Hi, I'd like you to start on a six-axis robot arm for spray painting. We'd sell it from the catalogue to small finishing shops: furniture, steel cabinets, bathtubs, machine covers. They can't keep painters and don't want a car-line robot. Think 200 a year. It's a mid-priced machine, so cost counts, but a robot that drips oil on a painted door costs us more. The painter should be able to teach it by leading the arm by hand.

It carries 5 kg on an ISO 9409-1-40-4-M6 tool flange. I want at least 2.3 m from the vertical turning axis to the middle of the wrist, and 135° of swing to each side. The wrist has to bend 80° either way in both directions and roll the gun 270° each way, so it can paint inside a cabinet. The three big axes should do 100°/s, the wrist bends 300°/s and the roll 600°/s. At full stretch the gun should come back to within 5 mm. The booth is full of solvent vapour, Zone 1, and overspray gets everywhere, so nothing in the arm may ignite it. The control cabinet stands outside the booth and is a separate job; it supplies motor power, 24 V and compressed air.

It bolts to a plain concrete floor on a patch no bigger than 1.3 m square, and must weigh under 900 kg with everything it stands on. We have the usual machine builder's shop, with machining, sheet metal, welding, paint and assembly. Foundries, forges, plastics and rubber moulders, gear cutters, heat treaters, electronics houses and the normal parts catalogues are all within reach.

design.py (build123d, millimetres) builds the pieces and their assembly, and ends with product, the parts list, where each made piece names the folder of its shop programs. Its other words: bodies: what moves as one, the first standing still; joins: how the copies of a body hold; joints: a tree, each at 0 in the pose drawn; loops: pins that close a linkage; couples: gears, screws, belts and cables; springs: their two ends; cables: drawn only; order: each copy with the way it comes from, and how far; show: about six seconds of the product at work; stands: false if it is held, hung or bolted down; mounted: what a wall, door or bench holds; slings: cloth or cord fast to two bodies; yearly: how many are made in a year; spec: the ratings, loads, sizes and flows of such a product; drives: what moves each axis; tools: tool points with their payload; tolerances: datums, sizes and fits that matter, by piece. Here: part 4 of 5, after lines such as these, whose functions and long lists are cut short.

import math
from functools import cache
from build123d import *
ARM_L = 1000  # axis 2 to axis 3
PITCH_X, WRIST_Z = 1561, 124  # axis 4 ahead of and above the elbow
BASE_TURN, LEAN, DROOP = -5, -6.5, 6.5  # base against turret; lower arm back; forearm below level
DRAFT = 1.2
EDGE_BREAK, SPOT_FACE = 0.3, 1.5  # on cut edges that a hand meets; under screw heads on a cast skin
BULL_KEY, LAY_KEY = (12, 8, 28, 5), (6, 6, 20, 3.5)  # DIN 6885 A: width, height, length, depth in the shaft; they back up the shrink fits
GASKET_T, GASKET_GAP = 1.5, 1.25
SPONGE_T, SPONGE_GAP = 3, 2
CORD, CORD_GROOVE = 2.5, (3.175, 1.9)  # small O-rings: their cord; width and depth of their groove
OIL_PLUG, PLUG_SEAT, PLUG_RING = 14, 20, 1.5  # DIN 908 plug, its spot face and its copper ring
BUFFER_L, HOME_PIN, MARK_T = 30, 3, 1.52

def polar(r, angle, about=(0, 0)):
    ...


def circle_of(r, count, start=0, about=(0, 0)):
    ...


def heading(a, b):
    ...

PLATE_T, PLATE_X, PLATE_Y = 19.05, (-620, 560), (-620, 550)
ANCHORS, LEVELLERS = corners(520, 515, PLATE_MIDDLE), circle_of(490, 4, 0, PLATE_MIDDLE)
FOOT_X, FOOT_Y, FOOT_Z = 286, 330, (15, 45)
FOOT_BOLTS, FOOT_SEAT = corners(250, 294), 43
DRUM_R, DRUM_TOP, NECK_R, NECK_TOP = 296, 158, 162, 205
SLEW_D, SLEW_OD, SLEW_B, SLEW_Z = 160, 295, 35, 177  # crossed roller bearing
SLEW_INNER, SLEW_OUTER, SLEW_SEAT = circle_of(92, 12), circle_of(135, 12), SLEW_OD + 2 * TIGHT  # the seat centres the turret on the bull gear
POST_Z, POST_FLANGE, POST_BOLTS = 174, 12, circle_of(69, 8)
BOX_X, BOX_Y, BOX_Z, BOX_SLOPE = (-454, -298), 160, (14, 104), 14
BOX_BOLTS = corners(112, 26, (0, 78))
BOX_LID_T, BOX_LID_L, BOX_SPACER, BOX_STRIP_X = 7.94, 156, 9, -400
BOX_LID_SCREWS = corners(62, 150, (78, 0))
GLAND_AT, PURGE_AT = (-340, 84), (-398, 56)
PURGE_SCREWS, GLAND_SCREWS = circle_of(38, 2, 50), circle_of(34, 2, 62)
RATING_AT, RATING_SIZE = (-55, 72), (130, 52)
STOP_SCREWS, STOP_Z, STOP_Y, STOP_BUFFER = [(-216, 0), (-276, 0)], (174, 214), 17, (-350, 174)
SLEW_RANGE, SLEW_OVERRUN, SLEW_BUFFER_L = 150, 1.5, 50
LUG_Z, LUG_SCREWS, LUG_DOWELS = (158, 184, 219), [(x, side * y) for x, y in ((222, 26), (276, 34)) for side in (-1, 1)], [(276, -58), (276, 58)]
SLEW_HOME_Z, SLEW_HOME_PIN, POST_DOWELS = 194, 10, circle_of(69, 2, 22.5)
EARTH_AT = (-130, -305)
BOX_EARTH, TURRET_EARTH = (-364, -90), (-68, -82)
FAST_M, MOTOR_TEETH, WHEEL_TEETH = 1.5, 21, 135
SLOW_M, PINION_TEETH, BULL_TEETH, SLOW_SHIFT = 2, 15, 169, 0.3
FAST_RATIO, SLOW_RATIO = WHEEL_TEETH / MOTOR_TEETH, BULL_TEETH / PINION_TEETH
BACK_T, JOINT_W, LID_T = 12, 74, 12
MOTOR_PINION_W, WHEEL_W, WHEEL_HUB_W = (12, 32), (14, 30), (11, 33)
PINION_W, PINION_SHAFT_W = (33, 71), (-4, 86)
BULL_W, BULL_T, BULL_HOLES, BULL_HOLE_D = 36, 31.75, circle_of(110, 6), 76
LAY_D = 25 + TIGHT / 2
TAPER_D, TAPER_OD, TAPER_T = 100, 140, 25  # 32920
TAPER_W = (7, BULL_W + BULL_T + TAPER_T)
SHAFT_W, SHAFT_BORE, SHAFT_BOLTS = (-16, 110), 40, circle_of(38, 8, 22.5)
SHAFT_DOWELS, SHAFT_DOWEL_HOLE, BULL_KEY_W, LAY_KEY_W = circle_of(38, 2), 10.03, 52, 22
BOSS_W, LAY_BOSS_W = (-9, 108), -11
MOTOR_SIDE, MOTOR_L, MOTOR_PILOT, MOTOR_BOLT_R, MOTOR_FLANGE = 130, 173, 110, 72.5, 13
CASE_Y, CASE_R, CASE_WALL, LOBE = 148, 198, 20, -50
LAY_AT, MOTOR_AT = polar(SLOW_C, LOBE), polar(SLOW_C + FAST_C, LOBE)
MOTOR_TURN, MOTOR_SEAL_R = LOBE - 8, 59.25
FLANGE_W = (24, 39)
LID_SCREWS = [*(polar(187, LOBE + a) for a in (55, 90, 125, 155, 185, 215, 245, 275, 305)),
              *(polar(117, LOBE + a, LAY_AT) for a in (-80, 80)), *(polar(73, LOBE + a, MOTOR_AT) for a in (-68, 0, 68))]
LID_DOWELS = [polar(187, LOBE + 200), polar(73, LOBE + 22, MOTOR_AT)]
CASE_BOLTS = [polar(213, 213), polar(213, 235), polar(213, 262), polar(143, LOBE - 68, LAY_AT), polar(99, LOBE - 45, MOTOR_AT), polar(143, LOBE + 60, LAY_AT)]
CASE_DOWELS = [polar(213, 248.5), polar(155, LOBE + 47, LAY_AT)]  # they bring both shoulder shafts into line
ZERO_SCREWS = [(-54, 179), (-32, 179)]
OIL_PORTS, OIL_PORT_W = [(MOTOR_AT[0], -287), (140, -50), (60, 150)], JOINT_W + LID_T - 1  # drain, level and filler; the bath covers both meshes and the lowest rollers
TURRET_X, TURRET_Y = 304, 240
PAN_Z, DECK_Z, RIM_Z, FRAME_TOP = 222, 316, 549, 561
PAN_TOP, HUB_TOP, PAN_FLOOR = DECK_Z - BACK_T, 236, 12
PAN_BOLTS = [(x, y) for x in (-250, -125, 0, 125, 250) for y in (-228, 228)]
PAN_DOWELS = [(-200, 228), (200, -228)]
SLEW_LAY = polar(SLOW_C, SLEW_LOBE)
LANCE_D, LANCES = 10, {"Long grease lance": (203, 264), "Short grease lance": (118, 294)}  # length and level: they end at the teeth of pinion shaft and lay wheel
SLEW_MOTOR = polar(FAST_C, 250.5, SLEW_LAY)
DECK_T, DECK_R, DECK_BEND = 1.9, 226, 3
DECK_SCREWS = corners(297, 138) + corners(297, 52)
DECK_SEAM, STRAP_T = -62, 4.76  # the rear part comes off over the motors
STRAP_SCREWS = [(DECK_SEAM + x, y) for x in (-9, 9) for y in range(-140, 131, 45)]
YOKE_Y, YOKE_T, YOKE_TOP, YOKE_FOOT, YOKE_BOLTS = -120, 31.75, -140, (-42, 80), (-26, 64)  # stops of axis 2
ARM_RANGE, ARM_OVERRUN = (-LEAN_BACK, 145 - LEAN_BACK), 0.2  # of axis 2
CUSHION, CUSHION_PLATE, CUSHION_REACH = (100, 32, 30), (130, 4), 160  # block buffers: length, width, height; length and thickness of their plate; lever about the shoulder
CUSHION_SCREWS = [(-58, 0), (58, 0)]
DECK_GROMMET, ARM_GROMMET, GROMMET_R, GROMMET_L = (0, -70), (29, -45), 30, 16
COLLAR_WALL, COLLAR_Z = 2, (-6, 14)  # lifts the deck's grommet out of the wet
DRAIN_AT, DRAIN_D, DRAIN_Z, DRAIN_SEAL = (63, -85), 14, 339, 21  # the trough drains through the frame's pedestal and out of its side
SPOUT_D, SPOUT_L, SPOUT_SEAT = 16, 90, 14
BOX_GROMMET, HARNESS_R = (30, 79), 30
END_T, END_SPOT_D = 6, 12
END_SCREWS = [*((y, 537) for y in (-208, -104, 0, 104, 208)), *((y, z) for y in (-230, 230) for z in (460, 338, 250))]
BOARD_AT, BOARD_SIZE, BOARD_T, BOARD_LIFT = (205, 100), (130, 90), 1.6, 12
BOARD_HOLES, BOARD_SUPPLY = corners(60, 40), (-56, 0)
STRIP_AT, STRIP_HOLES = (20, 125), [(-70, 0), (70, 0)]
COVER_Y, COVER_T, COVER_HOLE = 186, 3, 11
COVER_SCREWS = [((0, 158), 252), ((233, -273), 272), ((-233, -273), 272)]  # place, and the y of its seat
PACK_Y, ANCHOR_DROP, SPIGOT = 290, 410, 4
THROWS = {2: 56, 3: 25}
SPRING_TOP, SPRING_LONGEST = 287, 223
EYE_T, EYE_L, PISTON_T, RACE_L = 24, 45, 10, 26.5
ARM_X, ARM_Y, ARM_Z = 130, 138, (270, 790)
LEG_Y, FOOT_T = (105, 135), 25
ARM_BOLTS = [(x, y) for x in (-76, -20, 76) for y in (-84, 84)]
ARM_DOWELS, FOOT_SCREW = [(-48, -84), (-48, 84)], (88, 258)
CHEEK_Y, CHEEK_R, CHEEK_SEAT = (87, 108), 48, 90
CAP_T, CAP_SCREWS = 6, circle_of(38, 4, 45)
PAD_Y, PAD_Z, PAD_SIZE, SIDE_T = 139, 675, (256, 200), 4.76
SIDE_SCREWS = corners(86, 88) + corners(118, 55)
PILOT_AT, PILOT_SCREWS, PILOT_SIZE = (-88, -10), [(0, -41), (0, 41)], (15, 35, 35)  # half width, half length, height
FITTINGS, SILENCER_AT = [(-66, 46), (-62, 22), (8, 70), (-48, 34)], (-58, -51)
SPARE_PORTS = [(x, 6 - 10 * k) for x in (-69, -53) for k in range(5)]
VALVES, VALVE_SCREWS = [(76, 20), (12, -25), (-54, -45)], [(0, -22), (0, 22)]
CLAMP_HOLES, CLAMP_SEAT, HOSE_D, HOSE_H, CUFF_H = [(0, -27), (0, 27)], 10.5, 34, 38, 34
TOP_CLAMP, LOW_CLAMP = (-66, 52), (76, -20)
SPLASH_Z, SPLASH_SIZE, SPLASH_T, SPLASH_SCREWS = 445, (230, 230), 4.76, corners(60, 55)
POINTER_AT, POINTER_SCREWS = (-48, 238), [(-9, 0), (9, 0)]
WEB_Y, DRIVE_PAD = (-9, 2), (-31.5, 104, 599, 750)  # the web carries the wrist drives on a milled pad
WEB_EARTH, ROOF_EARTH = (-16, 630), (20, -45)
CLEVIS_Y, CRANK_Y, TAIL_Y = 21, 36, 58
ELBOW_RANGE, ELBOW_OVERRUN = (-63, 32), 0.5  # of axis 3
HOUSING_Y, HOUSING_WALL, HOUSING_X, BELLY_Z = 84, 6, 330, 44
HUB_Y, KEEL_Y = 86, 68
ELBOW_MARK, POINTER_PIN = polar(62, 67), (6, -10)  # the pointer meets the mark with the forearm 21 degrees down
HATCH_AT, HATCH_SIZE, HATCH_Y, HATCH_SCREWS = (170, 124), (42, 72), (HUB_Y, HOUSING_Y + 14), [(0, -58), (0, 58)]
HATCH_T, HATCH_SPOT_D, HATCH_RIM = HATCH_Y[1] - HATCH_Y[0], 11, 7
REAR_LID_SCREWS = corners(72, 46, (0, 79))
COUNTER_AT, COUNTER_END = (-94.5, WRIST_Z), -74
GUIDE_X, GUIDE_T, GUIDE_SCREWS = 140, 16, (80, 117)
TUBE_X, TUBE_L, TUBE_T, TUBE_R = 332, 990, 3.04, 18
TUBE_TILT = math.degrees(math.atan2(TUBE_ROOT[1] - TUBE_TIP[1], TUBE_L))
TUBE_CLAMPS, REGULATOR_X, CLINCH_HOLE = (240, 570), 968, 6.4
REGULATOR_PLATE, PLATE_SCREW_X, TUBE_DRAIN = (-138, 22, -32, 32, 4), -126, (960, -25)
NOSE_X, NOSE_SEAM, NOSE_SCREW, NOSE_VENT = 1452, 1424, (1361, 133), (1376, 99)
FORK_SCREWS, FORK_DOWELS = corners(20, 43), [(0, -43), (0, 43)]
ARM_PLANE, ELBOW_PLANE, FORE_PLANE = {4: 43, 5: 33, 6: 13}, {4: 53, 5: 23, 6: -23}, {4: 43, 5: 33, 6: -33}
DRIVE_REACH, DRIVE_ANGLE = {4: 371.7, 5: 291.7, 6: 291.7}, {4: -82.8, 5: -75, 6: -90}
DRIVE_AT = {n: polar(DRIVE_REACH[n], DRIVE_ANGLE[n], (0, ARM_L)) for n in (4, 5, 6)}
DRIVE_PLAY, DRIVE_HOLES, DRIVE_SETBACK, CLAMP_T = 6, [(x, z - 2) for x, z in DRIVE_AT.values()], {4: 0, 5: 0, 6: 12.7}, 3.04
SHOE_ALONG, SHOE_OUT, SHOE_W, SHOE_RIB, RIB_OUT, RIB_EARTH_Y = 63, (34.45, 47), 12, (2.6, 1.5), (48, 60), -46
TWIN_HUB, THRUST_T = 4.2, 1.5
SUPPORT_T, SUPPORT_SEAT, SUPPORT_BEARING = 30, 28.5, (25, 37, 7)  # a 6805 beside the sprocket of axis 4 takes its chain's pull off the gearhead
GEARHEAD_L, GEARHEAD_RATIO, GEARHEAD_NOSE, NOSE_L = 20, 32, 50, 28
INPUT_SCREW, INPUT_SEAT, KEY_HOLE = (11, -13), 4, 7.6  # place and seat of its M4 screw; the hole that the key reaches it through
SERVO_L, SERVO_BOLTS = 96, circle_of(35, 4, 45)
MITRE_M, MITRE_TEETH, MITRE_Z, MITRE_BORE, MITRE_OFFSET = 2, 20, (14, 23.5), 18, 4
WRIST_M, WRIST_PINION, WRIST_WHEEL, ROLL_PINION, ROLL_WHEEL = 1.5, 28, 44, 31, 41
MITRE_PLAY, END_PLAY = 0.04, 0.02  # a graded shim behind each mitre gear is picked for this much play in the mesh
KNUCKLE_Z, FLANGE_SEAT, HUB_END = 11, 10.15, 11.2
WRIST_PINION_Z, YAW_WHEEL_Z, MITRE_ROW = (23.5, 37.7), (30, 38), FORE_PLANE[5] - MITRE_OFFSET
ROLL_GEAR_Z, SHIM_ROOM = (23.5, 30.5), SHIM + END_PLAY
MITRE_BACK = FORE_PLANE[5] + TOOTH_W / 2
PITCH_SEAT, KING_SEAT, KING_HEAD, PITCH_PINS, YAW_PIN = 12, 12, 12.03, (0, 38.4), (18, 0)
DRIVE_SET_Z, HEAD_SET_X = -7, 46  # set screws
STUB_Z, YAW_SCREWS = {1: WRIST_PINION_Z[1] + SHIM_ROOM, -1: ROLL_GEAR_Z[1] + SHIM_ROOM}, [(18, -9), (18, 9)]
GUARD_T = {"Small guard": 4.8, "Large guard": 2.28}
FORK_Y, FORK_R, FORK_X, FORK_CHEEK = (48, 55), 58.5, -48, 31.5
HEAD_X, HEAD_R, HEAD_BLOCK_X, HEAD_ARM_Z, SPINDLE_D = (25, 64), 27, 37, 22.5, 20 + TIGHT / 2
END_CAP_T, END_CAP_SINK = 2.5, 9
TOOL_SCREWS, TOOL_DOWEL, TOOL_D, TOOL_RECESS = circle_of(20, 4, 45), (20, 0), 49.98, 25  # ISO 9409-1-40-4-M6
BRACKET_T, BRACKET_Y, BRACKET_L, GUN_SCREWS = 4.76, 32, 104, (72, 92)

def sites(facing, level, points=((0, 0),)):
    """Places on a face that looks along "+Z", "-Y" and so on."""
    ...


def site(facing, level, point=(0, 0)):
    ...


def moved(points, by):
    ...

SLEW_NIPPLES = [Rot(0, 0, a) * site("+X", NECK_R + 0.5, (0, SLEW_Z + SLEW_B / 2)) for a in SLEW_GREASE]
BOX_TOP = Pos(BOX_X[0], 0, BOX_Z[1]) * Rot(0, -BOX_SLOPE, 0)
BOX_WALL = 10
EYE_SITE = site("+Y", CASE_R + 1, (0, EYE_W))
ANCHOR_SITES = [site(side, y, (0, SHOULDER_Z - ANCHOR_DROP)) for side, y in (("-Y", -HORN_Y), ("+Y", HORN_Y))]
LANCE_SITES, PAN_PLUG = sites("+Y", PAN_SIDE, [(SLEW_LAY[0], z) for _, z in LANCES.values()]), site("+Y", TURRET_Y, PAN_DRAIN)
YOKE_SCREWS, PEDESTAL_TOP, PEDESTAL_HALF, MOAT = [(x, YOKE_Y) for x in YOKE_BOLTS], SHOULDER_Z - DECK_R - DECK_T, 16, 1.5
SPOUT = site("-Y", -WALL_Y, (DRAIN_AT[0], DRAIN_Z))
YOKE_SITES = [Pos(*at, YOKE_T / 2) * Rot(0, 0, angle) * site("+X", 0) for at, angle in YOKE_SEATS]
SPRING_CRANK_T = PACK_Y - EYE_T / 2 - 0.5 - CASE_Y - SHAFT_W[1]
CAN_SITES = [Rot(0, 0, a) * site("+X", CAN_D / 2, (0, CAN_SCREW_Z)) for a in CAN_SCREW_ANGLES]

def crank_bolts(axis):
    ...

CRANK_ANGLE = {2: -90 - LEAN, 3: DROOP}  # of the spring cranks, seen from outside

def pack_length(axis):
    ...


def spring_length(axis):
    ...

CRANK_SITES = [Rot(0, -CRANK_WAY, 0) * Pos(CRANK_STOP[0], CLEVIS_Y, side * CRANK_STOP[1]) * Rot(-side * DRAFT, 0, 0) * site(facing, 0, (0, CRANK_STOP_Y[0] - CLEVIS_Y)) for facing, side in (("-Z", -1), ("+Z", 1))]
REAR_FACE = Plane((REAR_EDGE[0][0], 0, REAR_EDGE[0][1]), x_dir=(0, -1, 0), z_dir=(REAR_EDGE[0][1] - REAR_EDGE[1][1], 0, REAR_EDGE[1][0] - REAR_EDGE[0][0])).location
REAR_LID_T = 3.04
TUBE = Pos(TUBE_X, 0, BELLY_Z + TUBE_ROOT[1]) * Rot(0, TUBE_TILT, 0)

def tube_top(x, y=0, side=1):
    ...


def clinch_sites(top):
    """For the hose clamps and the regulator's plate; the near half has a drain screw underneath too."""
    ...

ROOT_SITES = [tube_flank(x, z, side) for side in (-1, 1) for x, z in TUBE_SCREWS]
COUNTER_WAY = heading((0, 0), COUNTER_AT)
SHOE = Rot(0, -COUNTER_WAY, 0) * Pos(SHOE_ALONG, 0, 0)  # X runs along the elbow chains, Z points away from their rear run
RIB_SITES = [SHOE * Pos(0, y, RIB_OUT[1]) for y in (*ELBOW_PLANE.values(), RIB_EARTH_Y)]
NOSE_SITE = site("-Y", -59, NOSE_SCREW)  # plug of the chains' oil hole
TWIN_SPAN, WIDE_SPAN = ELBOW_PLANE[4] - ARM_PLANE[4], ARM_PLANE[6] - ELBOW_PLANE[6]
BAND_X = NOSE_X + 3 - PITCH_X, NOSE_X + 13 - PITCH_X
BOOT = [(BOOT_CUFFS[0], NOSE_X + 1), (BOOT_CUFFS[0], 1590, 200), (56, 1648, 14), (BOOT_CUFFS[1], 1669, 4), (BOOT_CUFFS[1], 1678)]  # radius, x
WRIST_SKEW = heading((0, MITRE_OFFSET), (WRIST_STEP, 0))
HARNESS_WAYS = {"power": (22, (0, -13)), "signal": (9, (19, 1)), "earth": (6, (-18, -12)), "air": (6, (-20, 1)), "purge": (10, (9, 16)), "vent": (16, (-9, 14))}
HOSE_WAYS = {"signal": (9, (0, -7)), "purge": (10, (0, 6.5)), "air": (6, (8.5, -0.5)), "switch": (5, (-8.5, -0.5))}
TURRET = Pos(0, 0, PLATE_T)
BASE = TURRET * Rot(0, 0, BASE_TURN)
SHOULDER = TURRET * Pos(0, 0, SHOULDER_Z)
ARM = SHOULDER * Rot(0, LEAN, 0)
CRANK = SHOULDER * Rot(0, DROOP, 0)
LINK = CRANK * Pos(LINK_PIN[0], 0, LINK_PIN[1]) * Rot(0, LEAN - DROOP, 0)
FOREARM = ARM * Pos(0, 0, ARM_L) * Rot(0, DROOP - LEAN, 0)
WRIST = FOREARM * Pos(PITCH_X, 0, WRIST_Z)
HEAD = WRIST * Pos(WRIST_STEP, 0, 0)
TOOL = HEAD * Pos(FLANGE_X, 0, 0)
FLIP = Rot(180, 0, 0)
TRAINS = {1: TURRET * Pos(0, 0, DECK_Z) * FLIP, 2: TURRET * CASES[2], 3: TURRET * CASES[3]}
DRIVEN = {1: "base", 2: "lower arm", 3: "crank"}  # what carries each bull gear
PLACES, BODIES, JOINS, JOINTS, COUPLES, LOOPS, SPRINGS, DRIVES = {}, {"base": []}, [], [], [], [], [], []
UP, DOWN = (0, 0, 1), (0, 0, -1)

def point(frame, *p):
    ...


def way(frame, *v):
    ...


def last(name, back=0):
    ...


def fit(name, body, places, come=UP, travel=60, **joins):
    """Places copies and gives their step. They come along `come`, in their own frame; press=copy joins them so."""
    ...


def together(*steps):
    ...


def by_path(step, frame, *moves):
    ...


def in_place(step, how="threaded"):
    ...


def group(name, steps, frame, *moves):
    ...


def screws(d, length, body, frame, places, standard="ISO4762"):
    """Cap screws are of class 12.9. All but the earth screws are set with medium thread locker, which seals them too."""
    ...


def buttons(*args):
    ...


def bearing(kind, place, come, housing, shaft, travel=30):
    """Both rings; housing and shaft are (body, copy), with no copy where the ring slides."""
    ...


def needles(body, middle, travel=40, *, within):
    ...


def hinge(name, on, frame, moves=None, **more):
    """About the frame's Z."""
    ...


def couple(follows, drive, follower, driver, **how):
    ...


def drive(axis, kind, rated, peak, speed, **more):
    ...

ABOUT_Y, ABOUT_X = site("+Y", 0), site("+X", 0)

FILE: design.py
hinge("axis 1", "base", TURRET, "turret", range=[-SLEW_RANGE + BASE_TURN, SLEW_RANGE + BASE_TURN])
hinge("axis 2", "turret", SHOULDER * ABOUT_Y, "lower arm", range=[end - LEAN for end in ARM_RANGE])
hinge("axis 3", "lower arm", FOREARM * ABOUT_Y, "forearm", range=[end - DROOP + LEAN for end in ELBOW_RANGE])
hinge("axis 4", "forearm", WRIST * ABOUT_Y, "wrist link", range=[-88, 88])
hinge("axis 5", "wrist link", HEAD, "wrist head", range=[-88, 88])
hinge("axis 6", "wrist head", TOOL * ABOUT_X, "tool", range=[-320, 320])
hinge("crank", "turret", SHOULDER * ABOUT_Y)
hinge("rear link", "crank", LINK * ABOUT_Y)
LOOPS.append({"between": ["rear link", "forearm"], "at": point(LINK, 0, 0, ARM_L), "axis": [0, 1, 0]})
LUG = BASE * site("+Z", FOOT_Z[1], EARTH_AT) * Rot(0, 0, -40)
BOX_LUG = BASE * site("+Z", BOX_Z[0] + 10, BOX_EARTH) * Rot(0, 0, 75)
TURRET_LUG = TURRET * site("+Z", DECK_Z, TURRET_EARTH) * Rot(0, 0, 60)
WEB_LUG, ROOF_LUG = ARM * site("-Y", WEB_Y[0], WEB_EARTH) * Rot(0, 0, -90), ARM * site("+Z", ARM_Z[1], ROOF_EARTH) * Rot(0, 0, 180)
ELBOW_LUG = FOREARM * RIB_SITES[-1] * Rot(0, 0, 180)
GLANDS = [BASE * site(*side, GLAND_AT) for side in (("-Y", -BOX_Y), ("+Y", BOX_Y))]
BOX_ENTRY, TURRET_ENTRY = BASE * site("+X", BOX_X[1] - BOX_WALL, BOX_GROMMET), TURRET * Pos(0, 0, PAN_TOP + 1)
BOX_STRIP = BASE * Pos(BOX_STRIP_X, 0, BOX_Z[0] + 10) * Rot(0, 0, 90)


def earth_point(body, place):
    return [fit("Earth lug", body, place, travel=20), fit("Toothed washer", body, place * Pos(0, 0, 2), travel=20), screws(8, 12, body, place, sites("+Z", 2.8))]


def gasket(name, body, cover, points):
    """A sponge gasket with a spacer at each screw."""
    return [fit(name, body, cover * Pos(0, 0, -SPONGE_GAP), travel=10),
            fit("Lid spacer", body, [cover * s for s in sites("+Z", -SPONGE_GAP, points)], travel=10)]


def plug(place, name="Oil plug"):
    return [fit("Plug ring", "turret", place, travel=10), fit(name, "turret", place * Pos(0, 0, PLUG_RING), travel=15)]


def build_base():
    lid, purge = BASE * BOX_TOP * Pos(0, 0, SPONGE_GAP), BASE * site("-Y", -BOX_Y, PURGE_AT)
    return [
        fit("Floor plate", "base", BASE * Pos(0, 0, -PLATE_T)),
        fit("Levelling screw", "base", [BASE * s for s in sites("+Z", 20 - PLATE_T, LEVELLERS)], travel=22),
        *group("sealed base", [fit("Base", "base", BASE), fit("Base seal", "base", BASE, DOWN, 10)], BASE, (0, 0, 60)),
        fit("Foot washer", "base", [BASE * s for s in sites("+Z", FOOT_SEAT, FOOT_BOLTS)]),
        screws(20, 65, "base", BASE, sites("+Z", FOOT_SEAT + 3, FOOT_BOLTS), "ISO4017"),
        fit("Connection box", "base", BASE, (-1, 0, 0)),
        screws(8, 25, "base", BASE, sites("-X", BOX_X[1] - BOX_WALL, BOX_BOLTS)),
        fit("Terminal strip", "base", BOX_STRIP, travel=120),
        screws(4, 12, "base", BOX_STRIP, sites("+Z", 4, STRIP_HOLES)),
        *earth_point("base", BOX_LUG),
        *(step for gland, insert in zip(GLANDS, ("Cable insert", "Hose insert")) for step in (
            fit("Conduit gland", "base", gland), screws(6, 14, "base", gland, sites("+Z", 4, GLAND_SCREWS)), fit(insert, "base", gland, press=last("Conduit gland")))),
        fit("Rating plate", "base", BASE * Pos(BOX_X[0] - 2, 0, BOX_Z[0]) * Rot(0, DRAFT, 0) * site("-X", 0, (RATING_AT[0], RATING_AT[1] - BOX_Z[0])), travel=10, glue="Connection box-1"),
        fit("Purge unit", "base", purge),
        screws(6, 14, "base", purge, sites("+Z", 4, PURGE_SCREWS)),
        fit("Harness grommet", "base", BOX_ENTRY, DOWN, 20, press="Connection box-1"),
        *gasket("Box gasket", "base", lid, BOX_LID_SCREWS),
        fit("Box lid", "base", lid),
        screws(6, 20, "base", lid, sites("+Z", BOX_LID_T, BOX_LID_SCREWS)),
        fit("Stop block", "base", BASE),
        screws(10, 40, "base", BASE, sites("+Z", STOP_Z[1] - 20, STOP_SCREWS)),
        *(fit("Buffer", "base", BASE * site(*side, STOP_BUFFER)) for side in (("-Y", -STOP_Y), ("+Y", STOP_Y))),
        *earth_point("base", LUG),
        fit("Drive dowel", "base", [BASE * s for s in sites("+Z", POST_Z - 18, POST_DOWELS)], press="Base-1"),
        fit("King post", "base", BASE * Pos(0, 0, POST_Z)),
        screws(8, 30, "base", BASE, sites("+Z", POST_Z + POST_FLANGE, POST_BOLTS)),
        together(fit("Slewing outer ring", "base", BASE * Pos(0, 0, SLEW_Z), travel=120), fit("Slewing inner ring", "turret", TURRET * Pos(0, 0, SLEW_Z))),
        screws(10, 45, "base", BASE, sites("+Z", SLEW_Z + SLEW_B - 10.8, SLEW_OUTER)),
        fit("Slewing seal", "base", BASE * Pos(0, 0, NECK_TOP), travel=90, press="Slewing outer ring-1"),
        *(fit("Grease nipple", "base", BASE * s, travel=10) for s in SLEW_NIPPLES),
    ]


def centres(axis):
    """Lay shaft and motor in a train's own frame."""
    return [(x, -y) for x, y in (SLEW_LAY, SLEW_MOTOR)] if axis == 1 else [LAY_AT, MOTOR_AT]


def gear_angles(axis):
    """Bull gear, lay shaft and motor pinion, keyed and in mesh."""
    lay, motor = centres(axis)
    bull = -BASE_TURN if axis == 1 else CRANK_ANGLE[axis]
    shaft = heading(lay, (0, 0)) - (bull - heading((0, 0), lay) - 180 / BULL_TEETH) * SLOW_RATIO
    return bull, shaft, heading(motor, lay) - (shaft - heading(lay, motor) - 180 / WHEEL_TEETH) * FAST_RATIO


def key_site(key, d, z):
    return site("+X", d / 2 - key[3], (0, z)) * Rot(0, 0, 90)


def bull_keys(axis):
    return [fit("Large key", DRIVEN[axis], TRAINS[axis] * Rot(0, 0, gear_angles(axis)[0] + a) * key_site(BULL_KEY, TAPER_D, BULL_KEY_W), travel=10) for a in (0, 180)]


def bull_gear(axis, hub):
    return fit("Bull gear", DRIVEN[axis], TRAINS[axis] * Rot(0, 0, gear_angles(axis)[0]) * Pos(0, 0, BULL_W), travel=100, press=hub)  # shrunk on at 130 C, not pressed


def wave_washer(axis, come):
    return fit("Wave washer", "turret", TRAINS[axis] * Pos(*centres(axis)[0], PINION_SHAFT_W[1]), come, 30)


def lay_bearing(axis, w, come):
    return bearing("Bearing 6205", TRAINS[axis] * Pos(*centres(axis)[0], w), come, ("turret", None), (f"lay shaft {axis}", f"Pinion shaft-{axis}"))


def lay_shaft(axis):
    """Both bearings are pressed on by their inner rings. The shaft is then put in mesh with its bull gear, and they go in together."""
    body, frame = f"lay shaft {axis}", TRAINS[axis] * Pos(*centres(axis)[0]) * Rot(0, 0, gear_angles(axis)[1])
    hinge(body, "turret", frame)
    couple(body, "crank" if axis == 3 else f"axis {axis}", f"Pinion shaft-{axis}", f"Bull gear-{axis}", ratio=SLOW_RATIO if axis == 2 else -SLOW_RATIO)
    return group(body, [
        fit("Pinion shaft", body, frame),
        fit("Small key", body, frame * key_site(LAY_KEY, LAY_D, LAY_KEY_W), travel=10),
        fit("Lay wheel", body, frame, DOWN, press=f"Pinion shaft-{axis}"),
        lay_bearing(axis, PINION_SHAFT_W[0], DOWN),
        lay_bearing(axis, PINION_W[1], UP)], TRAINS[axis], (*centres(axis)[0], 0))


def motor_frame(axis):
    return TRAINS[axis] * Pos(*centres(axis)[1]) * Rot(0, 0, 0 if axis == 1 else MOTOR_TURN - 90)


def main_motor(axis, peak):
    motor, body, frame = centres(axis)[1], f"rotor {axis}", motor_frame(axis)
    keyed = TRAINS[axis] * Pos(*motor) * Rot(0, 0, gear_angles(axis)[2])
    steps = [together(fit("Main motor", "turret", frame), fit("Main rotor", body, keyed)),
             fit("Motor pinion", body, keyed),
             fit("Pinion washer", body, keyed * Pos(0, 0, MOTOR_PINION_W[1]), travel=20),
             fit("Pinion nut", body, keyed * Pos(0, 0, MOTOR_PINION_W[1] + 2), travel=20)]
    hinge(body, "turret", frame)
    couple(body, f"lay shaft {axis}", f"Motor pinion-{axis}", f"Lay wheel-{axis}", ratio=-FAST_RATIO)
    drive(axis, "Main", 650, peak, 112, brake=True, **({"with": "axis 2"} if axis == 3 else {}))  # 9.5 N m x 72.4 x 0.95
    return [*([fit("Motor seal", "turret", frame, DOWN, 10)] if axis > 1 else []),
            *group(f"motor {axis}", steps, frame, (0, 0, -260 if axis == 1 else -60)),
            screws(8, 25, "turret", frame, sites("-Z", -MOTOR_FLANGE, circle_of(MOTOR_BOLT_R, 4, 45)))]


BOARD = TURRET * Pos(*BOARD_AT, DECK_Z + BOARD_LIFT)
TURRET_STRIP = TURRET * Pos(*STRIP_AT, DECK_Z)


def build_turret():
    return [
        *group("pan", [
            fit("Turret pan", "turret", TURRET),
            *group("lug", [fit("Stop lug", "turret", TURRET),
                           fit("Drive dowel", "turret", [TURRET * s for s in sites("+Z", LUG_Z[2] - 16, LUG_DOWELS)], press="Stop lug-1")], TURRET, (0, 0, -40)),
            screws(10, 35, "turret", TURRET, sites("+Z", PAN_Z + PAN_FLOOR, LUG_SCREWS)),
            *plug(TURRET * PAN_PLUG)], TURRET, (0, 0, 100)),
        screws(10, 45, "turret", TURRET, sites("+Z", HUB_TOP, SLEW_INNER)),
        fit("Neck seal", "turret", TURRET * Pos(0, 0, PAN_Z), travel=90, press="Turret pan-1"),
        wave_washer(1, DOWN),
        *bull_keys(1),
        *group("gears 1", [bull_gear(1, "King post-1"), *lay_shaft(1)], TURRET, (0, 0, 100)),
        *(step for name, s in zip(LANCES, LANCE_SITES) for step in (
            fit(name, "turret", TURRET * s, travel=210, glue="Turret pan-1"), fit("Grease nipple", "turret", TURRET * s, travel=10))),
        fit("Dowel", "turret", [TURRET * s for s in sites("+Z", PAN_TOP - 13, PAN_DOWELS)], press="Turret pan-1"),
        fit("Turret frame", "turret", TURRET),
        fit("Drain spout", "turret", TURRET * SPOUT * Pos(0, 0, -SPOUT_SEAT), travel=90, glue="Turret frame-1"),
        screws(10, 30, "turret", TURRET, sites("+Z", DECK_Z, PAN_BOLTS)),
        *main_motor(1, 1000),
        fit("Board standoff", "turret", [BOARD * s for s in sites("+Z", -BOARD_LIFT, BOARD_HOLES)]),
        fit("Measurement board", "turret", BOARD, travel=260),
        screws(3, 6, "turret", BOARD, sites("+Z", BOARD_T, BOARD_HOLES)),
        fit("Terminal strip", "turret", TURRET_STRIP, travel=260),
        screws(4, 12, "turret", TURRET_STRIP, sites("+Z", 4, STRIP_HOLES)),
        *earth_point("turret", TURRET_LUG),
        fit("Harness grommet", "turret", TURRET_ENTRY, press="Turret frame-1"),
    ]

def gear_case(axis):
    frame, body, n = TRAINS[axis], DRIVEN[axis], axis - 1
    case, lid, shaft = f"Gear case-{n}", f"Gear lid-{n}", f"Shoulder shaft-{n}"

    def taper(place, **joins):
        return together(fit("Taper cup", "turret", place, DOWN, **joins), fit("Taper cone", body, place, press=shaft))

    def zero_plate():
        return [fit("Zero plate", "turret", frame * Pos(0, 0, -MARK_T), DOWN), buttons(4, 8, "turret", frame, sites("-Z", -MARK_T, ZERO_SCREWS))]

    dowels = fit("Dowel", "turret", [frame * s for s in sites("+Z", FLANGE_W[0] - 12, CASE_DOWELS)], press="Turret frame-1")
    return [dowels, *group(f"gear case {axis}", [
        fit("Gear case", "turret", frame),
        *(zero_plate() if axis == 2 else []),
        *group(f"gears {axis}", [
            fit("Shoulder shaft", body, frame * Rot(0, 0, CRANK_ANGLE[axis])),
            fit("Drive dowel", body, [frame * Rot(0, 0, CRANK_ANGLE[axis]) * s for s in sites("-Z", SHAFT_W[0] + 15, SHAFT_DOWELS)], press=shaft),
            *bull_keys(axis),
            bull_gear(axis, shaft),
            taper(frame * Pos(0, 0, TAPER_W[0]), press=case),
            taper(frame * Pos(0, 0, TAPER_W[1]) * FLIP),
            *lay_shaft(axis)], frame, (0, 0, 120)),
        wave_washer(axis, UP),
        fit("Dowel", "turret", [frame * s for s in sites("+Z", JOINT_W - 13, LID_DOWELS)], press=case),
        fit("Bearing shim", "turret", frame * Pos(0, 0, TAPER_W[1])),
        fit("Gear lid", "turret", frame),
        *(step for at, name in zip(OIL_PORTS, ("Oil plug", "Oil plug", "Breather")) for step in plug(frame * site("+Z", OIL_PORT_W, at), name)),
        screws(8, 25, "turret", frame, sites("+Z", JOINT_W + LID_T, LID_SCREWS)),
        fit("Shaft seal", "turret", frame * Pos(0, 0, BOSS_W[0] + 1), DOWN, press=case),
        fit("Shaft seal", "turret", frame * Pos(0, 0, BOSS_W[1] - 1) * FLIP, DOWN, press=lid),
        *main_motor(axis, 1500 if axis == 2 else 800),
        fit("Lifting eye", "turret", frame * EYE_SITE)], frame, (0, 0, 280)),
        fit("Case washer", "turret", [frame * s for s in sites("+Z", FLANGE_W[1], CASE_BOLTS)]),
        screws(12, 30, "turret", frame, sites("+Z", FLANGE_W[1] + 2.5, CASE_BOLTS))]


def gearhead_frame(axis):
    return ARM * site("+Y", WEB_Y[0] - DRIVE_SETBACK[axis], DRIVE_AT[axis]) * Rot(0, 0, 90 if axis == 4 else 0)


def wrist_drive(axis, rated, peak, speed, carried_by):
    frame, out, rotor = gearhead_frame(axis), f"gearhead {axis}", f"rotor {axis}"
    motor, clamp, hub_out = frame * Pos(0, 0, -GEARHEAD_L), ARM * site("+Y", WEB_Y[1], DRIVE_AT[axis]), axis == 6
    sprocket = ARM * site("-Y", ARM_PLANE[axis], DRIVE_AT[axis]) * Rot(0, 0, DRIVE_ANGLE[axis]) * (Location() if hub_out else FLIP)
    keyed = Plane(frame.position, x_dir=way(sprocket, 1, 0, 0), z_dir=way(frame, 0, 0, 1)).location
    window, wheel = [(0, 70, 0), (0, 0, PAD_Z - DRIVE_AT[axis][1]), (0, 80, 0)], "Journal sprocket" if axis == 4 else "Drive sprocket"
    if axis == 4:
        support = [fit("Drive support", "lower arm", clamp),
                   bearing("Bearing 6805", clamp * Pos(0, 0, SUPPORT_SEAT - SUPPORT_BEARING[2]), DOWN, ("lower arm", "Drive support-1"), (out, None))]
        clamping = [*group("drive support", support, ARM, *window), screws(5, 50, "lower arm", clamp, sites("+Z", SUPPORT_T, SERVO_BOLTS))]
    else:
        clamping = [by_path(fit("Drive clamp", "lower arm", clamp), ARM, *window),
                    buttons(5, 35 if DRIVE_SETBACK[axis] else 20, "lower arm", clamp, sites("+Z", CLAMP_T, SERVO_BOLTS))]
    steps = [*group(f"wrist drive {axis}", [
        together(fit("Gearhead", "lower arm", frame), fit("Gearhead output", out, keyed), fit("Gearhead pinion", rotor, frame)),
        together(fit("Wrist motor", "lower arm", motor, DOWN), fit("Wrist rotor", rotor, motor, clamp=last("Gearhead pinion"))),
        screws(4, 14, "lower arm", motor, sites("-Z", -6, SERVO_BOLTS)),
        {**screws(4, 12, rotor, frame, [site("+Y", INPUT_SEAT, INPUT_SCREW)]), "travel": 40},
        *([fit("Drive spacer", "lower arm", frame)] if DRIVE_SETBACK[axis] else [])], frame, (0, 0, -200)),
        *clamping,
        *group(f"drive sprocket {axis}", [fit(wheel, out, sprocket),
                                          fit("Short set screw", out, sprocket * site("+Y", 15, (0, DRIVE_SET_Z)), travel=9)], ARM, (0, 140, 0))]
    hinge(out, "lower arm", frame)
    hinge(rotor, "lower arm", frame)
    couple(rotor, out, last("Gearhead pinion"), last("Gearhead output"), ratio=GEARHEAD_RATIO, unit=True)
    drive(axis, "Wrist", rated, peak, speed, brake=True, **{"with": carried_by})
    return steps


def build_arm():
    return [*group("lower arm", [
        fit("Lower arm", "lower arm", ARM),
        *wrist_drive(4, 19, 25, 360, "axis 3"),  # 0.64 N m x 32 x 0.85 x 22 : 17 would give 22; the chains pull 680 N, and 1010 at the peak, which the amplifier caps, with their 120 N of pretension
        *wrist_drive(5, 18, 30, 360, "axis 4"),  # 44 : 28 after the gearhead; the amplifier limits the torque
        *wrist_drive(6, 8, 12, 700, "axis 5"),  # 41 : 31, and limited likewise
        fit("Arm grommet", "lower arm", ARM * site("+Z", ARM_Z[0] + 2, ARM_GROMMET), DOWN, press="Lower arm-1"),
        *earth_point("lower arm", WEB_LUG),
        *earth_point("lower arm", ROOF_LUG),
        fit("Dowel", "lower arm", [ARM * s for s in sites("-Z", ARM_Z[0] + 13, ARM_DOWELS)], press="Lower arm-1"),
        fit("Arm foot", "lower arm", ARM, DOWN),
        buttons(8, 12, "lower arm", ARM, [site("-Y", -LEG_Y[1], FOOT_SCREW)]),  # guards the thread for a levelling gauge
        {**screws(12, 45, "lower arm", ARM, sites("-Z", ARM_Z[0] - FOOT_T, ARM_BOLTS[:4])), "travel": 520},
        by_path(screws(12, 45, "lower arm", ARM, sites("-Z", ARM_Z[0] - FOOT_T, ARM_BOLTS[4:])), ARM, (0, 0, -50), (-15, 0, 0), (0, 0, -470)),
        fit("Arm pointer", "lower arm", ARM * site("-Y", -LEG_Y[1], POINTER_AT)),
        buttons(4, 8, "lower arm", ARM, sites("-Y", -LEG_Y[1] - MARK_T, moved(POINTER_SCREWS, POINTER_AT))),
        by_path(fit("Elbow crank", "crank", CRANK), ARM, (0, -36, 0), (-200, 0, 0)),
        bearing("Foot bearing", ARM * site("+Y", LEG_Y[1] - 17), UP, ("lower arm", None), ("crank", "Elbow crank-1")),
        *(fit("Arm buffer", "crank", CRANK * s, travel=15) for s in CRANK_SITES)], TURRET, (0, 19, 0), (0, 0, 400))]


def chain_train(axis, twin_name, at, planes, stage):
    """A twin sprocket with its needle bearings, built aside."""
    body, frame = f"{stage} sprocket {axis}", FOREARM * site("+Y", min(planes), at)
    steps = [fit(twin_name, body, frame), needles(body, frame * Pos(0, 0, TWIN_SPAN / 2) * FLIP, within=last(twin_name))]
    if twin_name == "Wide sprocket":
        steps.append(needles(body, frame * Pos(0, 0, WIDE_SPAN - TWIN_SPAN / 2), within=last(twin_name)))
    hinge(body, "forearm", frame)
    return group(body, steps, FOREARM, (0, 0, -120) if stage == "elbow" else (-160, 0, 0))


def thrust_washers(at, come, *planes):
    """One on each side of each twin sprocket. The stack is held in line by a dummy shaft, which the real one pushes out."""
    levels = sorted({round(y, 2) for rows in planes for y in (min(rows) - TWIN_HUB - THRUST_T - 0.05, max(rows) + TWIN_HUB + 0.05)})
    return fit("Thrust washer", "forearm", [FOREARM * site("+Y", y, at) for y in levels], come, 160)


def pin_with_caps(name, body, frame, half, into):
    steps = [fit(name, body, frame * site("+Y", -half), DOWN, 2 * half + 5, press=into)]
    for cap in frame * site("-Y", -half), frame * site("+Y", half):
        steps += [fit("Pin cap", body, cap, travel=10), buttons(8, 16, body, cap, sites("+Z", 4))]
    return steps


def with_nuts(name, frame, top, **joins):
    return [fit(name, "forearm", frame, **joins),
            *(fit("Clinch nut", "forearm", frame * s * Pos(0, 0, -TUBE_T) * FLIP, travel=10, press=last(name)) for s in clinch_sites(top))]


def build_forearm():
    tube, steps = FOREARM * TUBE, [fit("Elbow housing", "forearm", FOREARM)]
    for n in (4, 5, 6):
        steps += chain_train(n, "Twin sprocket", COUNTER_AT, (ELBOW_PLANE[n], FORE_PLANE[n]), "counter")
    steps += [
        fit("Sprocket spacer", "forearm", FOREARM * site("+Y", ELBOW_PLANE[6] + TWIN_HUB + THRUST_T + 0.1, COUNTER_AT), (-1, 0, 0), 160),
        thrust_washers(COUNTER_AT, (-1, 0, 0), *zip(ELBOW_PLANE.values(), FORE_PLANE.values())),
        fit("Countershaft", "forearm", FOREARM * site("+Y", COUNTER_END, COUNTER_AT), travel=170, press="Elbow housing-1")]
    steps[1:1] = [by_path(fit("Chain guide", "forearm", FOREARM), FOREARM, (0, 18, 0), (0, 0, -200)),
                  buttons(6, 20, "forearm", FOREARM, sites("-Y", -HOUSING_Y, [(GUIDE_X, z) for z in GUIDE_SCREWS]))]
    steps += earth_point("forearm", ELBOW_LUG)
    for y in ELBOW_PLANE.values():
        shoe = FOREARM * SHOE * Pos(0, y, 0)
        steps += [fit("Tension screw", "forearm", shoe * Pos(0, 0, SHOE_OUT[1] + 46), travel=20),
                  fit("Tension nut", "forearm", shoe * Pos(0, 0, RIB_OUT[1]), travel=36),
                  by_path(fit("Chain shoe", "forearm", shoe, press=last("Tension screw")), shoe, (0, 0, -20), (0, -math.copysign(2, y), 0), (-200, 0, 0))]
    for n in (4, 5, 6):
        steps += chain_train(n, "Wide sprocket" if n == 6 else "Twin sprocket", (0, 0), (ELBOW_PLANE[n], ARM_PLANE[n]), "elbow")
    steps += [thrust_washers((0, 0), (0, 1, 0), *zip(ELBOW_PLANE.values(), ARM_PLANE.values())), *group("forearm tube", [
        *with_nuts("Forearm half", tube, 1),
        *group("far half", with_nuts("Far forearm half", tube * FLIP, -1, weld="Forearm half-1"), tube, (0, 60, 0)),  # TIG seams, dressed flush; a jig holds root and nose by their milled faces
        fit("Forearm root", "forearm", tube, (-1, 0, 0), weld="Forearm half-1", glue="Elbow housing-1"),  # bedded in epoxy on the spigot: 600 N m shear it by 0.5 MPa
        fit("Forearm nose", "forearm", FOREARM, (1, 0, -math.radians(TUBE_TILT)), weld="Forearm half-1")], tube, (90, 0, 0)),
        *(buttons(6, 20, "forearm", tube, flank) for flank in (ROOT_SITES[:4], ROOT_SITES[4:])),
        buttons(5, 8, "forearm", tube, [tube_top(*TUBE_DRAIN, -1)])]
    JOINS.extend([end, "Far forearm half-1", "weld"] for end in ("Forearm root-1", "Forearm nose-1"))
    sides = (("-Y", -1), ("+Y", 1))
    steps = [*group("forearm", steps, ARM, (0, 0, 150)),
             fit("Elbow shaft", "forearm", FOREARM * site("+Y", -CHEEK_SEAT - 15), travel=230, press="Elbow housing-1")]
    for facing, side in sides:
        cap = ARM * site(facing, side * CHEEK_Y[1], (0, ARM_L))
        steps += [fit("Elbow collar", "forearm", FOREARM * site(facing, side * HUB_Y)),
                  bearing("Bearing 6205", FOREARM * site(facing, side * CHEEK_SEAT), UP, ("lower arm", "Lower arm-1"), ("forearm", "Elbow shaft-1")),
                  fit("Elbow cap", "lower arm", cap)]
        if side < 0:
            pointer = cap * site("+Z", CAP_T, CAP_SCREWS[0])
            steps += [fit("Pointer pin", "lower arm", pointer * Pos(*POINTER_PIN, MARK_T - 6), travel=10, press=last("Elbow cap")), fit("Elbow pointer", "lower arm", pointer)]
        steps.append(buttons(6, 16, "lower arm", cap, [site("+Z", CAP_T + MARK_T * (side < 0 and k == 0), p) for k, p in enumerate(CAP_SCREWS)]))
    return steps


def build_link():
    steps = [fit("Link tube", "rear link", LINK)]
    ends = LINK, LINK * Pos(0, 0, ARM_L) * FLIP
    steps += [fit("Link eye", "rear link", end, DOWN, weld="Link tube-1") for end in ends]  # MAG, in a jig
    steps += [needles("rear link", end * site(facing, y), within=f"Link eye-{k + 1}") for k, end in enumerate(ends) for facing, y in (("-Y", -11), ("+Y", 11))]
    return [*group("rear link", steps, LINK, (-80, 0, 0)),
            *pin_with_caps("Crank pin", "crank", LINK, CRANK_Y, "Elbow crank-1"),
            *pin_with_caps("Tail pin", "forearm", LINK * Pos(0, 0, ARM_L), TAIL_Y, "Elbow housing-1")]


def cluster(name, body, on, apex, piece, bush_z, phase, frame, *moves):
    """A gear or sprocket on a bush, with a mitre gear pressed on its hub."""
    steps = [fit(name, body, piece),
             fit("Long bush", body, apex * Pos(0, 0, bush_z), press=last(name)),
             fit("Mitre gear", body, apex * Rot(0, 0, phase * 180 / MITRE_TEETH), DOWN, press=last(name))]
    hinge(body, on, apex)  # it runs on a shaft or stub of that link
    return group(body, steps, frame, *moves)


def retainer(body, place, name="Small guard"):
    return [fit(name, body, place, travel=10), buttons(6, math.floor(GUARD_T[name] + 10), body, place, sites("+Z", GUARD_T[name]))]


def mitre_shim(body, back, come=UP, travel=10):
    return fit("Mitre shim", body, back * Pos(0, 0, END_PLAY), come, travel)


def build_wrist():
    ratio, roll_ratio = WRIST_WHEEL / WRIST_PINION, ROLL_WHEEL / ROLL_PINION
    spindle, under = HEAD * ABOUT_X, HEAD * FLIP
    housing, shaft = ("wrist head", "Wrist head-1"), ("tool", "Tool flange-1")
    rear, front = (bearing("Bearing 6804", spindle * Pos(0, 0, x), DOWN, housing, shaft, 55) for x in (HEAD_X[0] + 3, HEAD_X[1] - 7))
    # The flange lies on the press's table while both bearings go on by their inner rings. A 2 mm fork under the flange
    # then pushes the outer rings into the head, and the spindle enters the gear, which waits on an anvil.
    steps = [
        fit("Wrist head", "wrist head", HEAD),
        by_path(fit("Mitre gear", "tool", spindle, press="Tool flange-1"), HEAD, (-1, 0, 0), (0, 0, -60)),
        *group("tool spindle", [
            fit("Tool flange", "tool", spindle),
            front,
            fit("Bearing spacer", "wrist head", spindle * Pos(0, 0, HEAD_X[0] + 10), DOWN),
            rear,
            fit("Spindle spacer", "tool", spindle * Pos(0, 0, MITRE_Z[1]), DOWN)], spindle, (0, 0, 60)),
        fit("Spindle cap", "tool", HEAD * site("-X", MITRE_Z[0]), travel=40),
        fit("Spindle screw", "tool", HEAD * site("-X", MITRE_Z[0] - END_CAP_T), travel=40)]
    steps.append(fit("Long set screw", "wrist head", HEAD * site("+Z", 25.95, (HEAD_SET_X, 0)), travel=14))
    steps += group("wrist link", [fit("Wrist link", "wrist link", WRIST, press="Long spring pin-1"),
                                  *(fit("Flanged bush", "wrist link", side * Pos(0, 0, FLANGE_SEAT), press="Wrist link-1") for side in (HEAD, under))], WRIST, (-60, 0, 0))
    for axis, side, name, set_at, bush in ((5, WRIST, "Wrist pinion", Rot(0, 0, WRIST_SKEW * (1 + ratio) + 180 / WRIST_PINION), 18),
                                           (6, WRIST * FLIP, "Roll pinion", Rot(0, 0, WRIST_SKEW * (1 + roll_ratio)), 13)):
        apex, pinion, sprocket = side * Pos(0, MITRE_OFFSET, 0), f"wrist pinion {axis}", f"wrist sprocket {axis}"
        steps += [
            *cluster(name, pinion, "wrist link", apex, apex * set_at, bush, 0, apex, (0, 0, 40)),
            *cluster("Mitre sprocket", sprocket, "wrist link", apex * ABOUT_Y, side * site("+Y", FORE_PLANE[5]), 13, 1, side, (0, 40, 0))]
    steps += [
        fit("Yaw wheel", "wrist head", HEAD),
        fit("Short spring pin", "wrist head", HEAD * site("+Z", HEAD_ARM_Z, YAW_PIN), travel=20, press="Yaw wheel-1"),
        buttons(5, 14, "wrist head", HEAD, sites("+Z", YAW_WHEEL_Z[1], YAW_SCREWS)),
        fit("King pin", "wrist head", HEAD * Pos(0, 0, -STUB_Z[-1]), travel=80, press="Wrist head-1"),
        *cluster("Roll wheel", "roll wheel", "wrist head", under, under, 13, 1, under, (0, 0, 40)),
        mitre_shim("wrist head", under * Pos(0, 0, ROLL_GEAR_Z[1])),
        mitre_shim("wrist link", WRIST * Pos(0, MITRE_OFFSET, WRIST_PINION_Z[1])),
        mitre_shim("wrist link", WRIST * FLIP * Pos(0, MITRE_OFFSET, ROLL_GEAR_Z[1])),
        *retainer("wrist head", under * Pos(0, 0, STUB_Z[-1]), "Large guard"),
        *retainer("wrist head", HEAD * Pos(0, 0, YAW_WHEEL_Z[1]), "Large guard"),
        *retainer("wrist link", WRIST * Pos(0, MITRE_OFFSET, STUB_Z[1])),
        *retainer("wrist link", WRIST * FLIP * Pos(0, MITRE_OFFSET, STUB_Z[-1]))]
    couple("roll wheel", "axis 6", "Mitre gear-6", "Mitre gear-1", ratio=-1)
    couple("wrist pinion 5", "axis 5", "Wrist pinion-1", "Yaw wheel-1", ratio=-ratio)
    couple("wrist pinion 6", "roll wheel", "Roll pinion-1", "Roll wheel-1", ratio=-roll_ratio)
    couple("wrist sprocket 5", "wrist pinion 5", "Mitre gear-3", "Mitre gear-2", ratio=-1)
    couple("wrist sprocket 6", "wrist pinion 6", "Mitre gear-5", "Mitre gear-4", ratio=-1)
    return [
        fit("Small dowel", "forearm", [WRIST * s for s in sites("+X", NOSE_X - PITCH_X - 6, FORK_DOWELS)], press="Forearm nose-1"),
        *group("wrist fork", [fit("Wrist fork", "forearm", WRIST),
                              *(fit("Short bush", "forearm", WRIST * site(f, s * (FORK_Y[0] + 0.5)), press="Wrist fork-1") for f, s in (("-Y", -1), ("+Y", 1)))], WRIST, (60, 0, 0)),
        {**screws(6, 35, "forearm", WRIST, sites("+X", NOSE_X - PITCH_X + 22, FORK_SCREWS)), "travel": 140},
        *group("wrist", steps, WRIST, (80, 0, 0)),
        fit("Pitch sprocket", "wrist link", WRIST * site("+Y", FORE_PLANE[4]), (1, 0, 0), 180, press="Long spring pin-2"),
        fit("Pitch spacer", "wrist link", WRIST * site("+Y", -FORK_Y[0]), (1, 0, 0), 180),
        *(mitre_shim("wrist link", side * site("+Y", MITRE_BACK), (1, 0, 0), 180) for side in (WRIST, WRIST * FLIP)),
        fit("Pitch shaft", "wrist link", WRIST * site("+Y", -FORK_Y[1]), travel=120),
        by_path(fit("Long spring pin", "wrist link", WRIST * site("+X", -12, (PITCH_PINS[0], 0)), press="Pitch shaft-1"), WRIST, (-35.5, 0, 0), (0, -12, 0), (0, 0, 80)),
        fit("Long spring pin", "wrist link", WRIST * site("+X", -12, (PITCH_PINS[1], 0)), travel=160, press="Pitch shaft-1")]


def join_chains():
    steps = []
    for n in (4, 5, 6):
        counter, elbow = BODIES[f"counter sprocket {n}"][0], BODIES[f"elbow sprocket {n}"][0]
        arm_chain_name, rod_chain = ("Long arm chain", "Pitch chain") if n == 4 else ("Short arm chain", "Forearm chain")
        steps += [fit(rod_chain, "forearm", FOREARM * site("+Y" if n == 5 else "-Y", FORE_PLANE[n], COUNTER_AT)),  # neighbours have their turnbuckles in opposite runs
                  fit("Elbow chain", "forearm", FOREARM * site("-Y", ELBOW_PLANE[n]) * Rot(0, 0, COUNTER_WAY)),
                  fit(arm_chain_name, "lower arm", ARM * site("-Y", ARM_PLANE[n], (0, ARM_L)) * Rot(0, 0, DRIVE_ANGLE[n]))]
        wrist = ("axis 4", "Pitch sprocket-1") if n == 4 else (f"wrist sprocket {n}", BODIES[f"wrist sprocket {n}"][0])
        couple(f"counter sprocket {n}", wrist[0], counter, wrist[1], belt=last(rod_chain))
        couple(f"elbow sprocket {n}", f"counter sprocket {n}", elbow, counter, belt=last("Elbow chain"))
        couple(f"gearhead {n}", f"elbow sprocket {n}", BODIES[f"gearhead {n}"][-2], elbow, belt=last(arm_chain_name))
    return map(in_place, steps)  # each chain is closed in place by its connecting link


def pivot(body, place, length):
    return [fit("Pivot race", body, place, travel=30), fit("Pivot washer", body, place * Pos(0, 0, RACE_L - 1), travel=10), screws(20, length, body, place, sites("+Z", RACE_L))]


def spring_pack(axis):
    """A pack is closed in a press. To fit or free it, the lowest nut on its rod is run down on the cap and holds the spring; for axis 2 the arm stands upright."""
    frame, can, rod, n = TRAINS[axis], f"spring can {axis}", f"pull rod {axis}", axis - 1
    crank = frame * Pos(0, 0, SHAFT_W[1]) * Rot(0, 0, CRANK_ANGLE[axis])
    anchor = frame * Pos(0, -ANCHOR_DROP, PACK_Y - CASE_Y)
    pack = anchor * Rot(0, 0, heading((0, -ANCHOR_DROP), polar(THROWS[axis], CRANK_ANGLE[axis])) - 90) * Rot(-90, 0, 0)
    eye, piston = pack * Pos(0, 0, pack_length(axis)), pack * Pos(0, 0, SPRING_TOP - spring_length(axis))
    crank_name, rod_name, spring_name = ("Long spring crank", "Short pull rod", "Arm spring") if axis == 2 else ("Short spring crank", "Long pull rod", "Forearm spring")
    hinge(can, "turret", anchor)
    JOINTS.append({"name": rod, "type": "slide", "on": can, "moves": rod, "at": point(piston), "axis": way(pack, *UP)})
    LOOPS.append({"between": [rod, DRIVEN[axis]], "at": point(eye), "axis": [0, 1, 0]})
    nest = spring_name, "Inner " + spring_name.lower()
    SPRINGS.extend({"copy": name + "-1", "from": [can, point(pack, 0, 0, SPRING_TOP)], "to": [rod, point(piston)]} for name in nest)
    return [
        fit(crank_name, DRIVEN[axis], crank),
        screws(10, 160, DRIVEN[axis], crank, sites("+Z", SPRING_CRANK_T - 10.5, crank_bolts(axis))),
        *group(f"spring pack {axis}", [
            fit("Spring can", can, pack),
            fit("Can cap", can, pack, weld=f"Spring can-{n}"),
            *(fit(name, can, piston, DOWN, 280) for name in nest),
            *group(rod, [fit(rod_name, rod, eye * Pos(0, 0, 18 - EYE_L)), fit("Spring piston", rod, piston, DOWN),
                         fit("Lock nut", rod, piston * Pos(0, 0, -PISTON_T) * FLIP)], pack, (0, 0, -380)),
            *([fit("Lock nut", rod, eye * Pos(0, 0, -EYE_L - 8) * FLIP, DOWN, 50)] if axis == 3 else []),
            fit("Thin nut", rod, eye * Pos(0, 0, -EYE_L - 8), travel=30),
            *group(f"rod eye {axis}", [fit("Rod eye", rod, eye), fit("Pivot bearing", rod, eye * site("+Y", -EYE_T / 2), press=f"Rod eye-{n}")], pack, (0, 0, 40)),
            *group(f"can foot {axis}", [fit("Can foot", can, pack), fit("Pivot bearing", can, anchor * Pos(0, 0, -EYE_T / 2), press=f"Can foot-{n}")], pack, (0, 0, -40)),
            *(buttons(8, 16, can, pack, [s]) for s in CAN_SITES)], frame, (0, 0, 100)),
        *pivot("turret", TURRET * ANCHOR_SITES[axis - 2], 55),
        *pivot(DRIVEN[axis], crank * Pos(THROWS[axis], 0, SPRING_CRANK_T), 45)]


SIDE = ARM * site("-Y", -PAD_Y - SPONGE_GAP, (0, PAD_Z))
PILOT_BLOCK = SIDE * Pos(*PILOT_AT)
VALVE_PLATE, SPLASH = ARM * site("+Y", PAD_Y, (0, PAD_Z)), ARM * site("+Y", PAD_Y, (0, SPLASH_Z))


def on_plate(plate, thickness, at):
    """A fitting on the arm's far side, with its X pointing up the arm."""
    return plate * Pos(at[0], -at[1], thickness) * Rot(0, 0, -90)


ARM_CLAMPS = [on_plate(VALVE_PLATE, SIDE_T, TOP_CLAMP), on_plate(SPLASH, SPLASH_T, LOW_CLAMP)]
ARM_VALVES = [on_plate(VALVE_PLATE, SIDE_T, at) for at in VALVES]
FORE_CLAMPS, REGULATOR = [FOREARM * TUBE * tube_top(x) for x in TUBE_CLAMPS], FOREARM * TUBE * tube_top(REGULATOR_X) * Pos(0, 0, MARK_T)


def fit_deck():
    yoke, collar = SHOULDER * site("-Y", YOKE_Y + YOKE_T / 2), SHOULDER * Pos(*DECK_GROMMET, -DECK_R)
    strap = SHOULDER * Pos(0, 0, -DECK_R - DECK_T - GASKET_GAP)
    return [fit("Drain seal", "turret", TURRET * Pos(*DRAIN_AT, PEDESTAL_TOP - CORD_GROOVE[1]), travel=10), *group("deck", [
        fit("Deck strap", "turret", strap * Pos(0, 0, -STRAP_T)),
        fit("Strap gasket", "turret", strap, travel=10),
        *group("front deck", [fit("Turret deck", "turret", SHOULDER), fit("Deck collar", "turret", collar, weld="Turret deck-1")], SHOULDER, (0, 0, 60)),  # welded all round from below
        fit("Rear deck", "turret", SHOULDER),
        buttons(5, 10, "turret", SHOULDER, sites("+Z", -DECK_R, STRAP_SCREWS)),
        *(fit("Deck seal", "turret", SHOULDER * Rot(0, 0, a), (0, -1, 0), 30, press="Turret deck-1") for a in (0, 180))], SHOULDER, (0, 0, 150)),
        buttons(5, 10, "turret", TURRET, sites("+Z", RIM_Z + DECK_T, DECK_SCREWS)),
        fit("Arm grommet", "turret", collar * Pos(0, 0, COLLAR_Z[1] - GROMMET_L), travel=20, press="Deck collar-1"),
        fit("Stop yoke", "turret", yoke, (0, 1, 0)),
        screws(16, 110, "turret", SHOULDER, sites("+Z", YOKE_TOP, YOKE_SCREWS)),
        *(step for s in YOKE_SITES for step in (
            fit("Block buffer", "turret", yoke * s, travel=15), buttons(6, 12, "turret", yoke * s, sites("+Z", CUSHION_PLATE[1], CUSHION_SCREWS))))]

def close_up():
    steps = []
    for facing, side in (("-X", -1), ("+X", 1)):
        end = TURRET * Rot(0, 0, 90 - 90 * side) * site("+X", TURRET_X + SPONGE_GAP)
        steps += [*gasket("End gasket", "turret", end, END_SCREWS), fit("End cover", "turret", end), buttons(6, 16, "turret", end, sites("+Z", END_T - SPOT_FACE, END_SCREWS))]
    for axis in (2, 3):
        frame, wells = TRAINS[axis], [site("+Z", y - CASE_Y + COVER_T, at) for at, y in COVER_SCREWS]
        steps += [fit("Cover standoff", "turret", frame * site("+Z", FLANGE_W[0], COVER_SCREWS[2][0])),
                  fit("Domed cover", "turret", frame * Pos(0, 0, COVER_Y - CASE_Y), travel=170),
                  fit("Cover sleeve", "turret", [frame * s * Pos(0, 0, -COVER_T) for s in wells], travel=40),
                  fit("Cover washer", "turret", [frame * s for s in wells], travel=40),
                  buttons(8, 20, "turret", frame, [s * Pos(0, 0, 2) for s in wells])]
    for name, body, plate, t, points in (("Rear lid", "forearm", FOREARM * REAR_FACE, REAR_LID_T, REAR_LID_SCREWS), ("Splash plate", "lower arm", SPLASH, SPLASH_T, SPLASH_SCREWS)):
        steps += [fit(name, body, plate, travel=10), buttons(6, round(t + 9), body, plate, sites("+Z", t, points))]
    hatch = FOREARM * site("+Y", HATCH_Y[0], HATCH_AT)
    steps += [fit("Elbow hatch", "forearm", hatch), buttons(5, 20, "forearm", hatch, sites("+Z", HATCH_T - SPOT_FACE, HATCH_SCREWS)),
              *gasket("Side gasket", "lower arm", SIDE, SIDE_SCREWS),
              *group("side plate", [fit("Side plate", "lower arm", SIDE), fit("Pilot valves", "lower arm", PILOT_BLOCK, DOWN),
                                    buttons(4, 8, "lower arm", PILOT_BLOCK, sites("-Z", -3.5, PILOT_SCREWS))], SIDE, (0, 0, 60)),
              fit("Valve plate", "lower arm", VALVE_PLATE),
              *(screws(6, 16, "lower arm", plate, sites("+Z", SIDE_T, SIDE_SCREWS)) for plate in (SIDE, VALVE_PLATE))]
    steps += [fit("Tube fitting", "lower arm", [SIDE * s for s in sites("+Z", SIDE_T, FITTINGS)]), fit("Silencer", "lower arm", SIDE * site("+Z", SIDE_T, SILENCER_AT)),
              fit("Port plug", "lower arm", [SIDE * s for s in sites("+Z", SIDE_T + 0.5, SPARE_PORTS)], travel=10)]
    steps += [fit("Regulator plate", "forearm", REGULATOR * Pos(0, 0, -MARK_T), travel=10),
              buttons(5, 8, "forearm", REGULATOR, sites("+Z", 0, moved(VALVE_SCREWS, (PLATE_SCREW_X, 0))))]
    for body, clamps, valves in (("lower arm", ARM_CLAMPS, ARM_VALVES), ("forearm", FORE_CLAMPS, [REGULATOR])):
        for place in clamps:
            steps += [fit("Hose cuff" if place is FORE_CLAMPS[-1] else "Hose clamp", body, place), screws(5, 16, body, place, sites("+Z", CLAMP_SEAT, CLAMP_HOLES))]
        for place in valves:
            steps += [fit("Paint regulator", body, place), buttons(5, 14 if body == "forearm" else 10, body, place, sites("+Z", 5, VALVE_SCREWS))]
    return [*steps,
            buttons(6, 10, "forearm", FOREARM, [NOSE_SITE]),
            fit("Wrist boot", "wrist link", WRIST * ABOUT_X, travel=240, press="Wrist fork-1"),
            fit("Large boot band", "forearm", WRIST * site("+X", BAND_X[0]), travel=260, clamp="Wrist boot-1"),
            fit("Boot band", "wrist head", WRIST * site("+X", BOOT[-1][1] - 6 - PITCH_X), travel=30, clamp="Wrist boot-1"),
            *group("bracket", [fit("Gun bracket", "tool", TOOL), fit("Bracket spigot", "tool", TOOL * ABOUT_X, DOWN, press="Gun bracket-1"),
                               fit("Small dowel", "tool", TOOL * site("-X", BRACKET_T, TOOL_DOWEL), press="Gun bracket-1")], TOOL, (60, 0, 0)),
            buttons(6, 14, "tool", TOOL, sites("+X", BRACKET_T, TOOL_SCREWS)),
            fit("Spray gun", "tool", TOOL, (0, -1, 0)),
            buttons(5, 12, "tool", TOOL, sites("+Y", BRACKET_Y + BRACKET_T, [(x, 0) for x in GUN_SCREWS]))]


ORDER = [*build_base(), *build_turret(), *fit_deck(), *gear_case(2), *build_arm(), *gear_case(3), *build_forearm(), *build_link(),
         *build_wrist(), *join_chains(), *spring_pack(2), *spring_pack(3), *close_up()]
JOINS.append(["Wrist boot-1", "Wrist head-1", "press"])

# ================================================================ cables and hoses
CABLES = []
GREY, BLUE, RUBBER, SERVO, SIGNAL = "#9aa5ab plastic", "#2f8fd6 plastic", "black rubber", "orange plastic", "violet plastic"
EARTH = "green-yellow plastic"
CONDUCTIVE = "black plastic"  # paint and spray-air hoses, filled with carbon; burst pressure at least 28 bar, four times the regulators' 7


def via(body, frame, *points):
    """Points of a way; three more numbers give its heading there."""
    return [[body, point(frame, *p[:3]), way(frame, *p[3:]).normalized() if p[3:] else None] for p in points]


def cable(d, finish, *legs):
    stops = [stop for leg in legs for stop in leg]
    for before, stop, after in zip(stops, stops[1:], stops[2:]):
        if stop[2] is None:
            stop[2] = ((stop[1] - before[1]).normalized() + (after[1] - stop[1]).normalized()).normalized()
    CABLES.append({"d": d, "finish": finish, "through": stops})


def wrap_edge(quarter):
    """Place and heading on the edge of the conduit's spiral wrap."""
    at = 0.36 + quarter * WRAP_PITCH / 4 / CONDUIT.length
    frame = Plane(CONDUIT @ at, x_dir=(CONDUIT % at).cross(Vector(UP)), z_dir=CONDUIT % at).location * Rot(0, 0, 90 * quarter)
    return *point(frame, CONDUIT_D / 2, 0, 0), *way(frame, 0, math.pi * CONDUIT_D, WRAP_PITCH)


def board_plug(at):
    return via("turret", BOARD, (*at, BOARD_T, *UP))


def pole(k):
    return via("turret", TURRET_STRIP, (20 * k - 50, -18, 16, 0, -1, 0))


def from_hose(name, as_far_as):
    at = HOSE_WAYS[name][1]
    return via("base", GLANDS[1], (*at, 24, *DOWN), (*at, as_far_as - BOX_Y, *DOWN))


def harness(name, finish, start, loop, *rest):
    """From the box, in a slack loop under the drum, up the king post into the turret."""
    d, at = HARNESS_WAYS[name]
    cable(d, finish, start, via("base", BOX_ENTRY, (*at, 0, *UP), (*at, 14, *UP)), via("base", BASE, *loop, (*at, 150, *UP)), via("turret", TURRET_ENTRY, (*at, 12, *UP)), *rest)
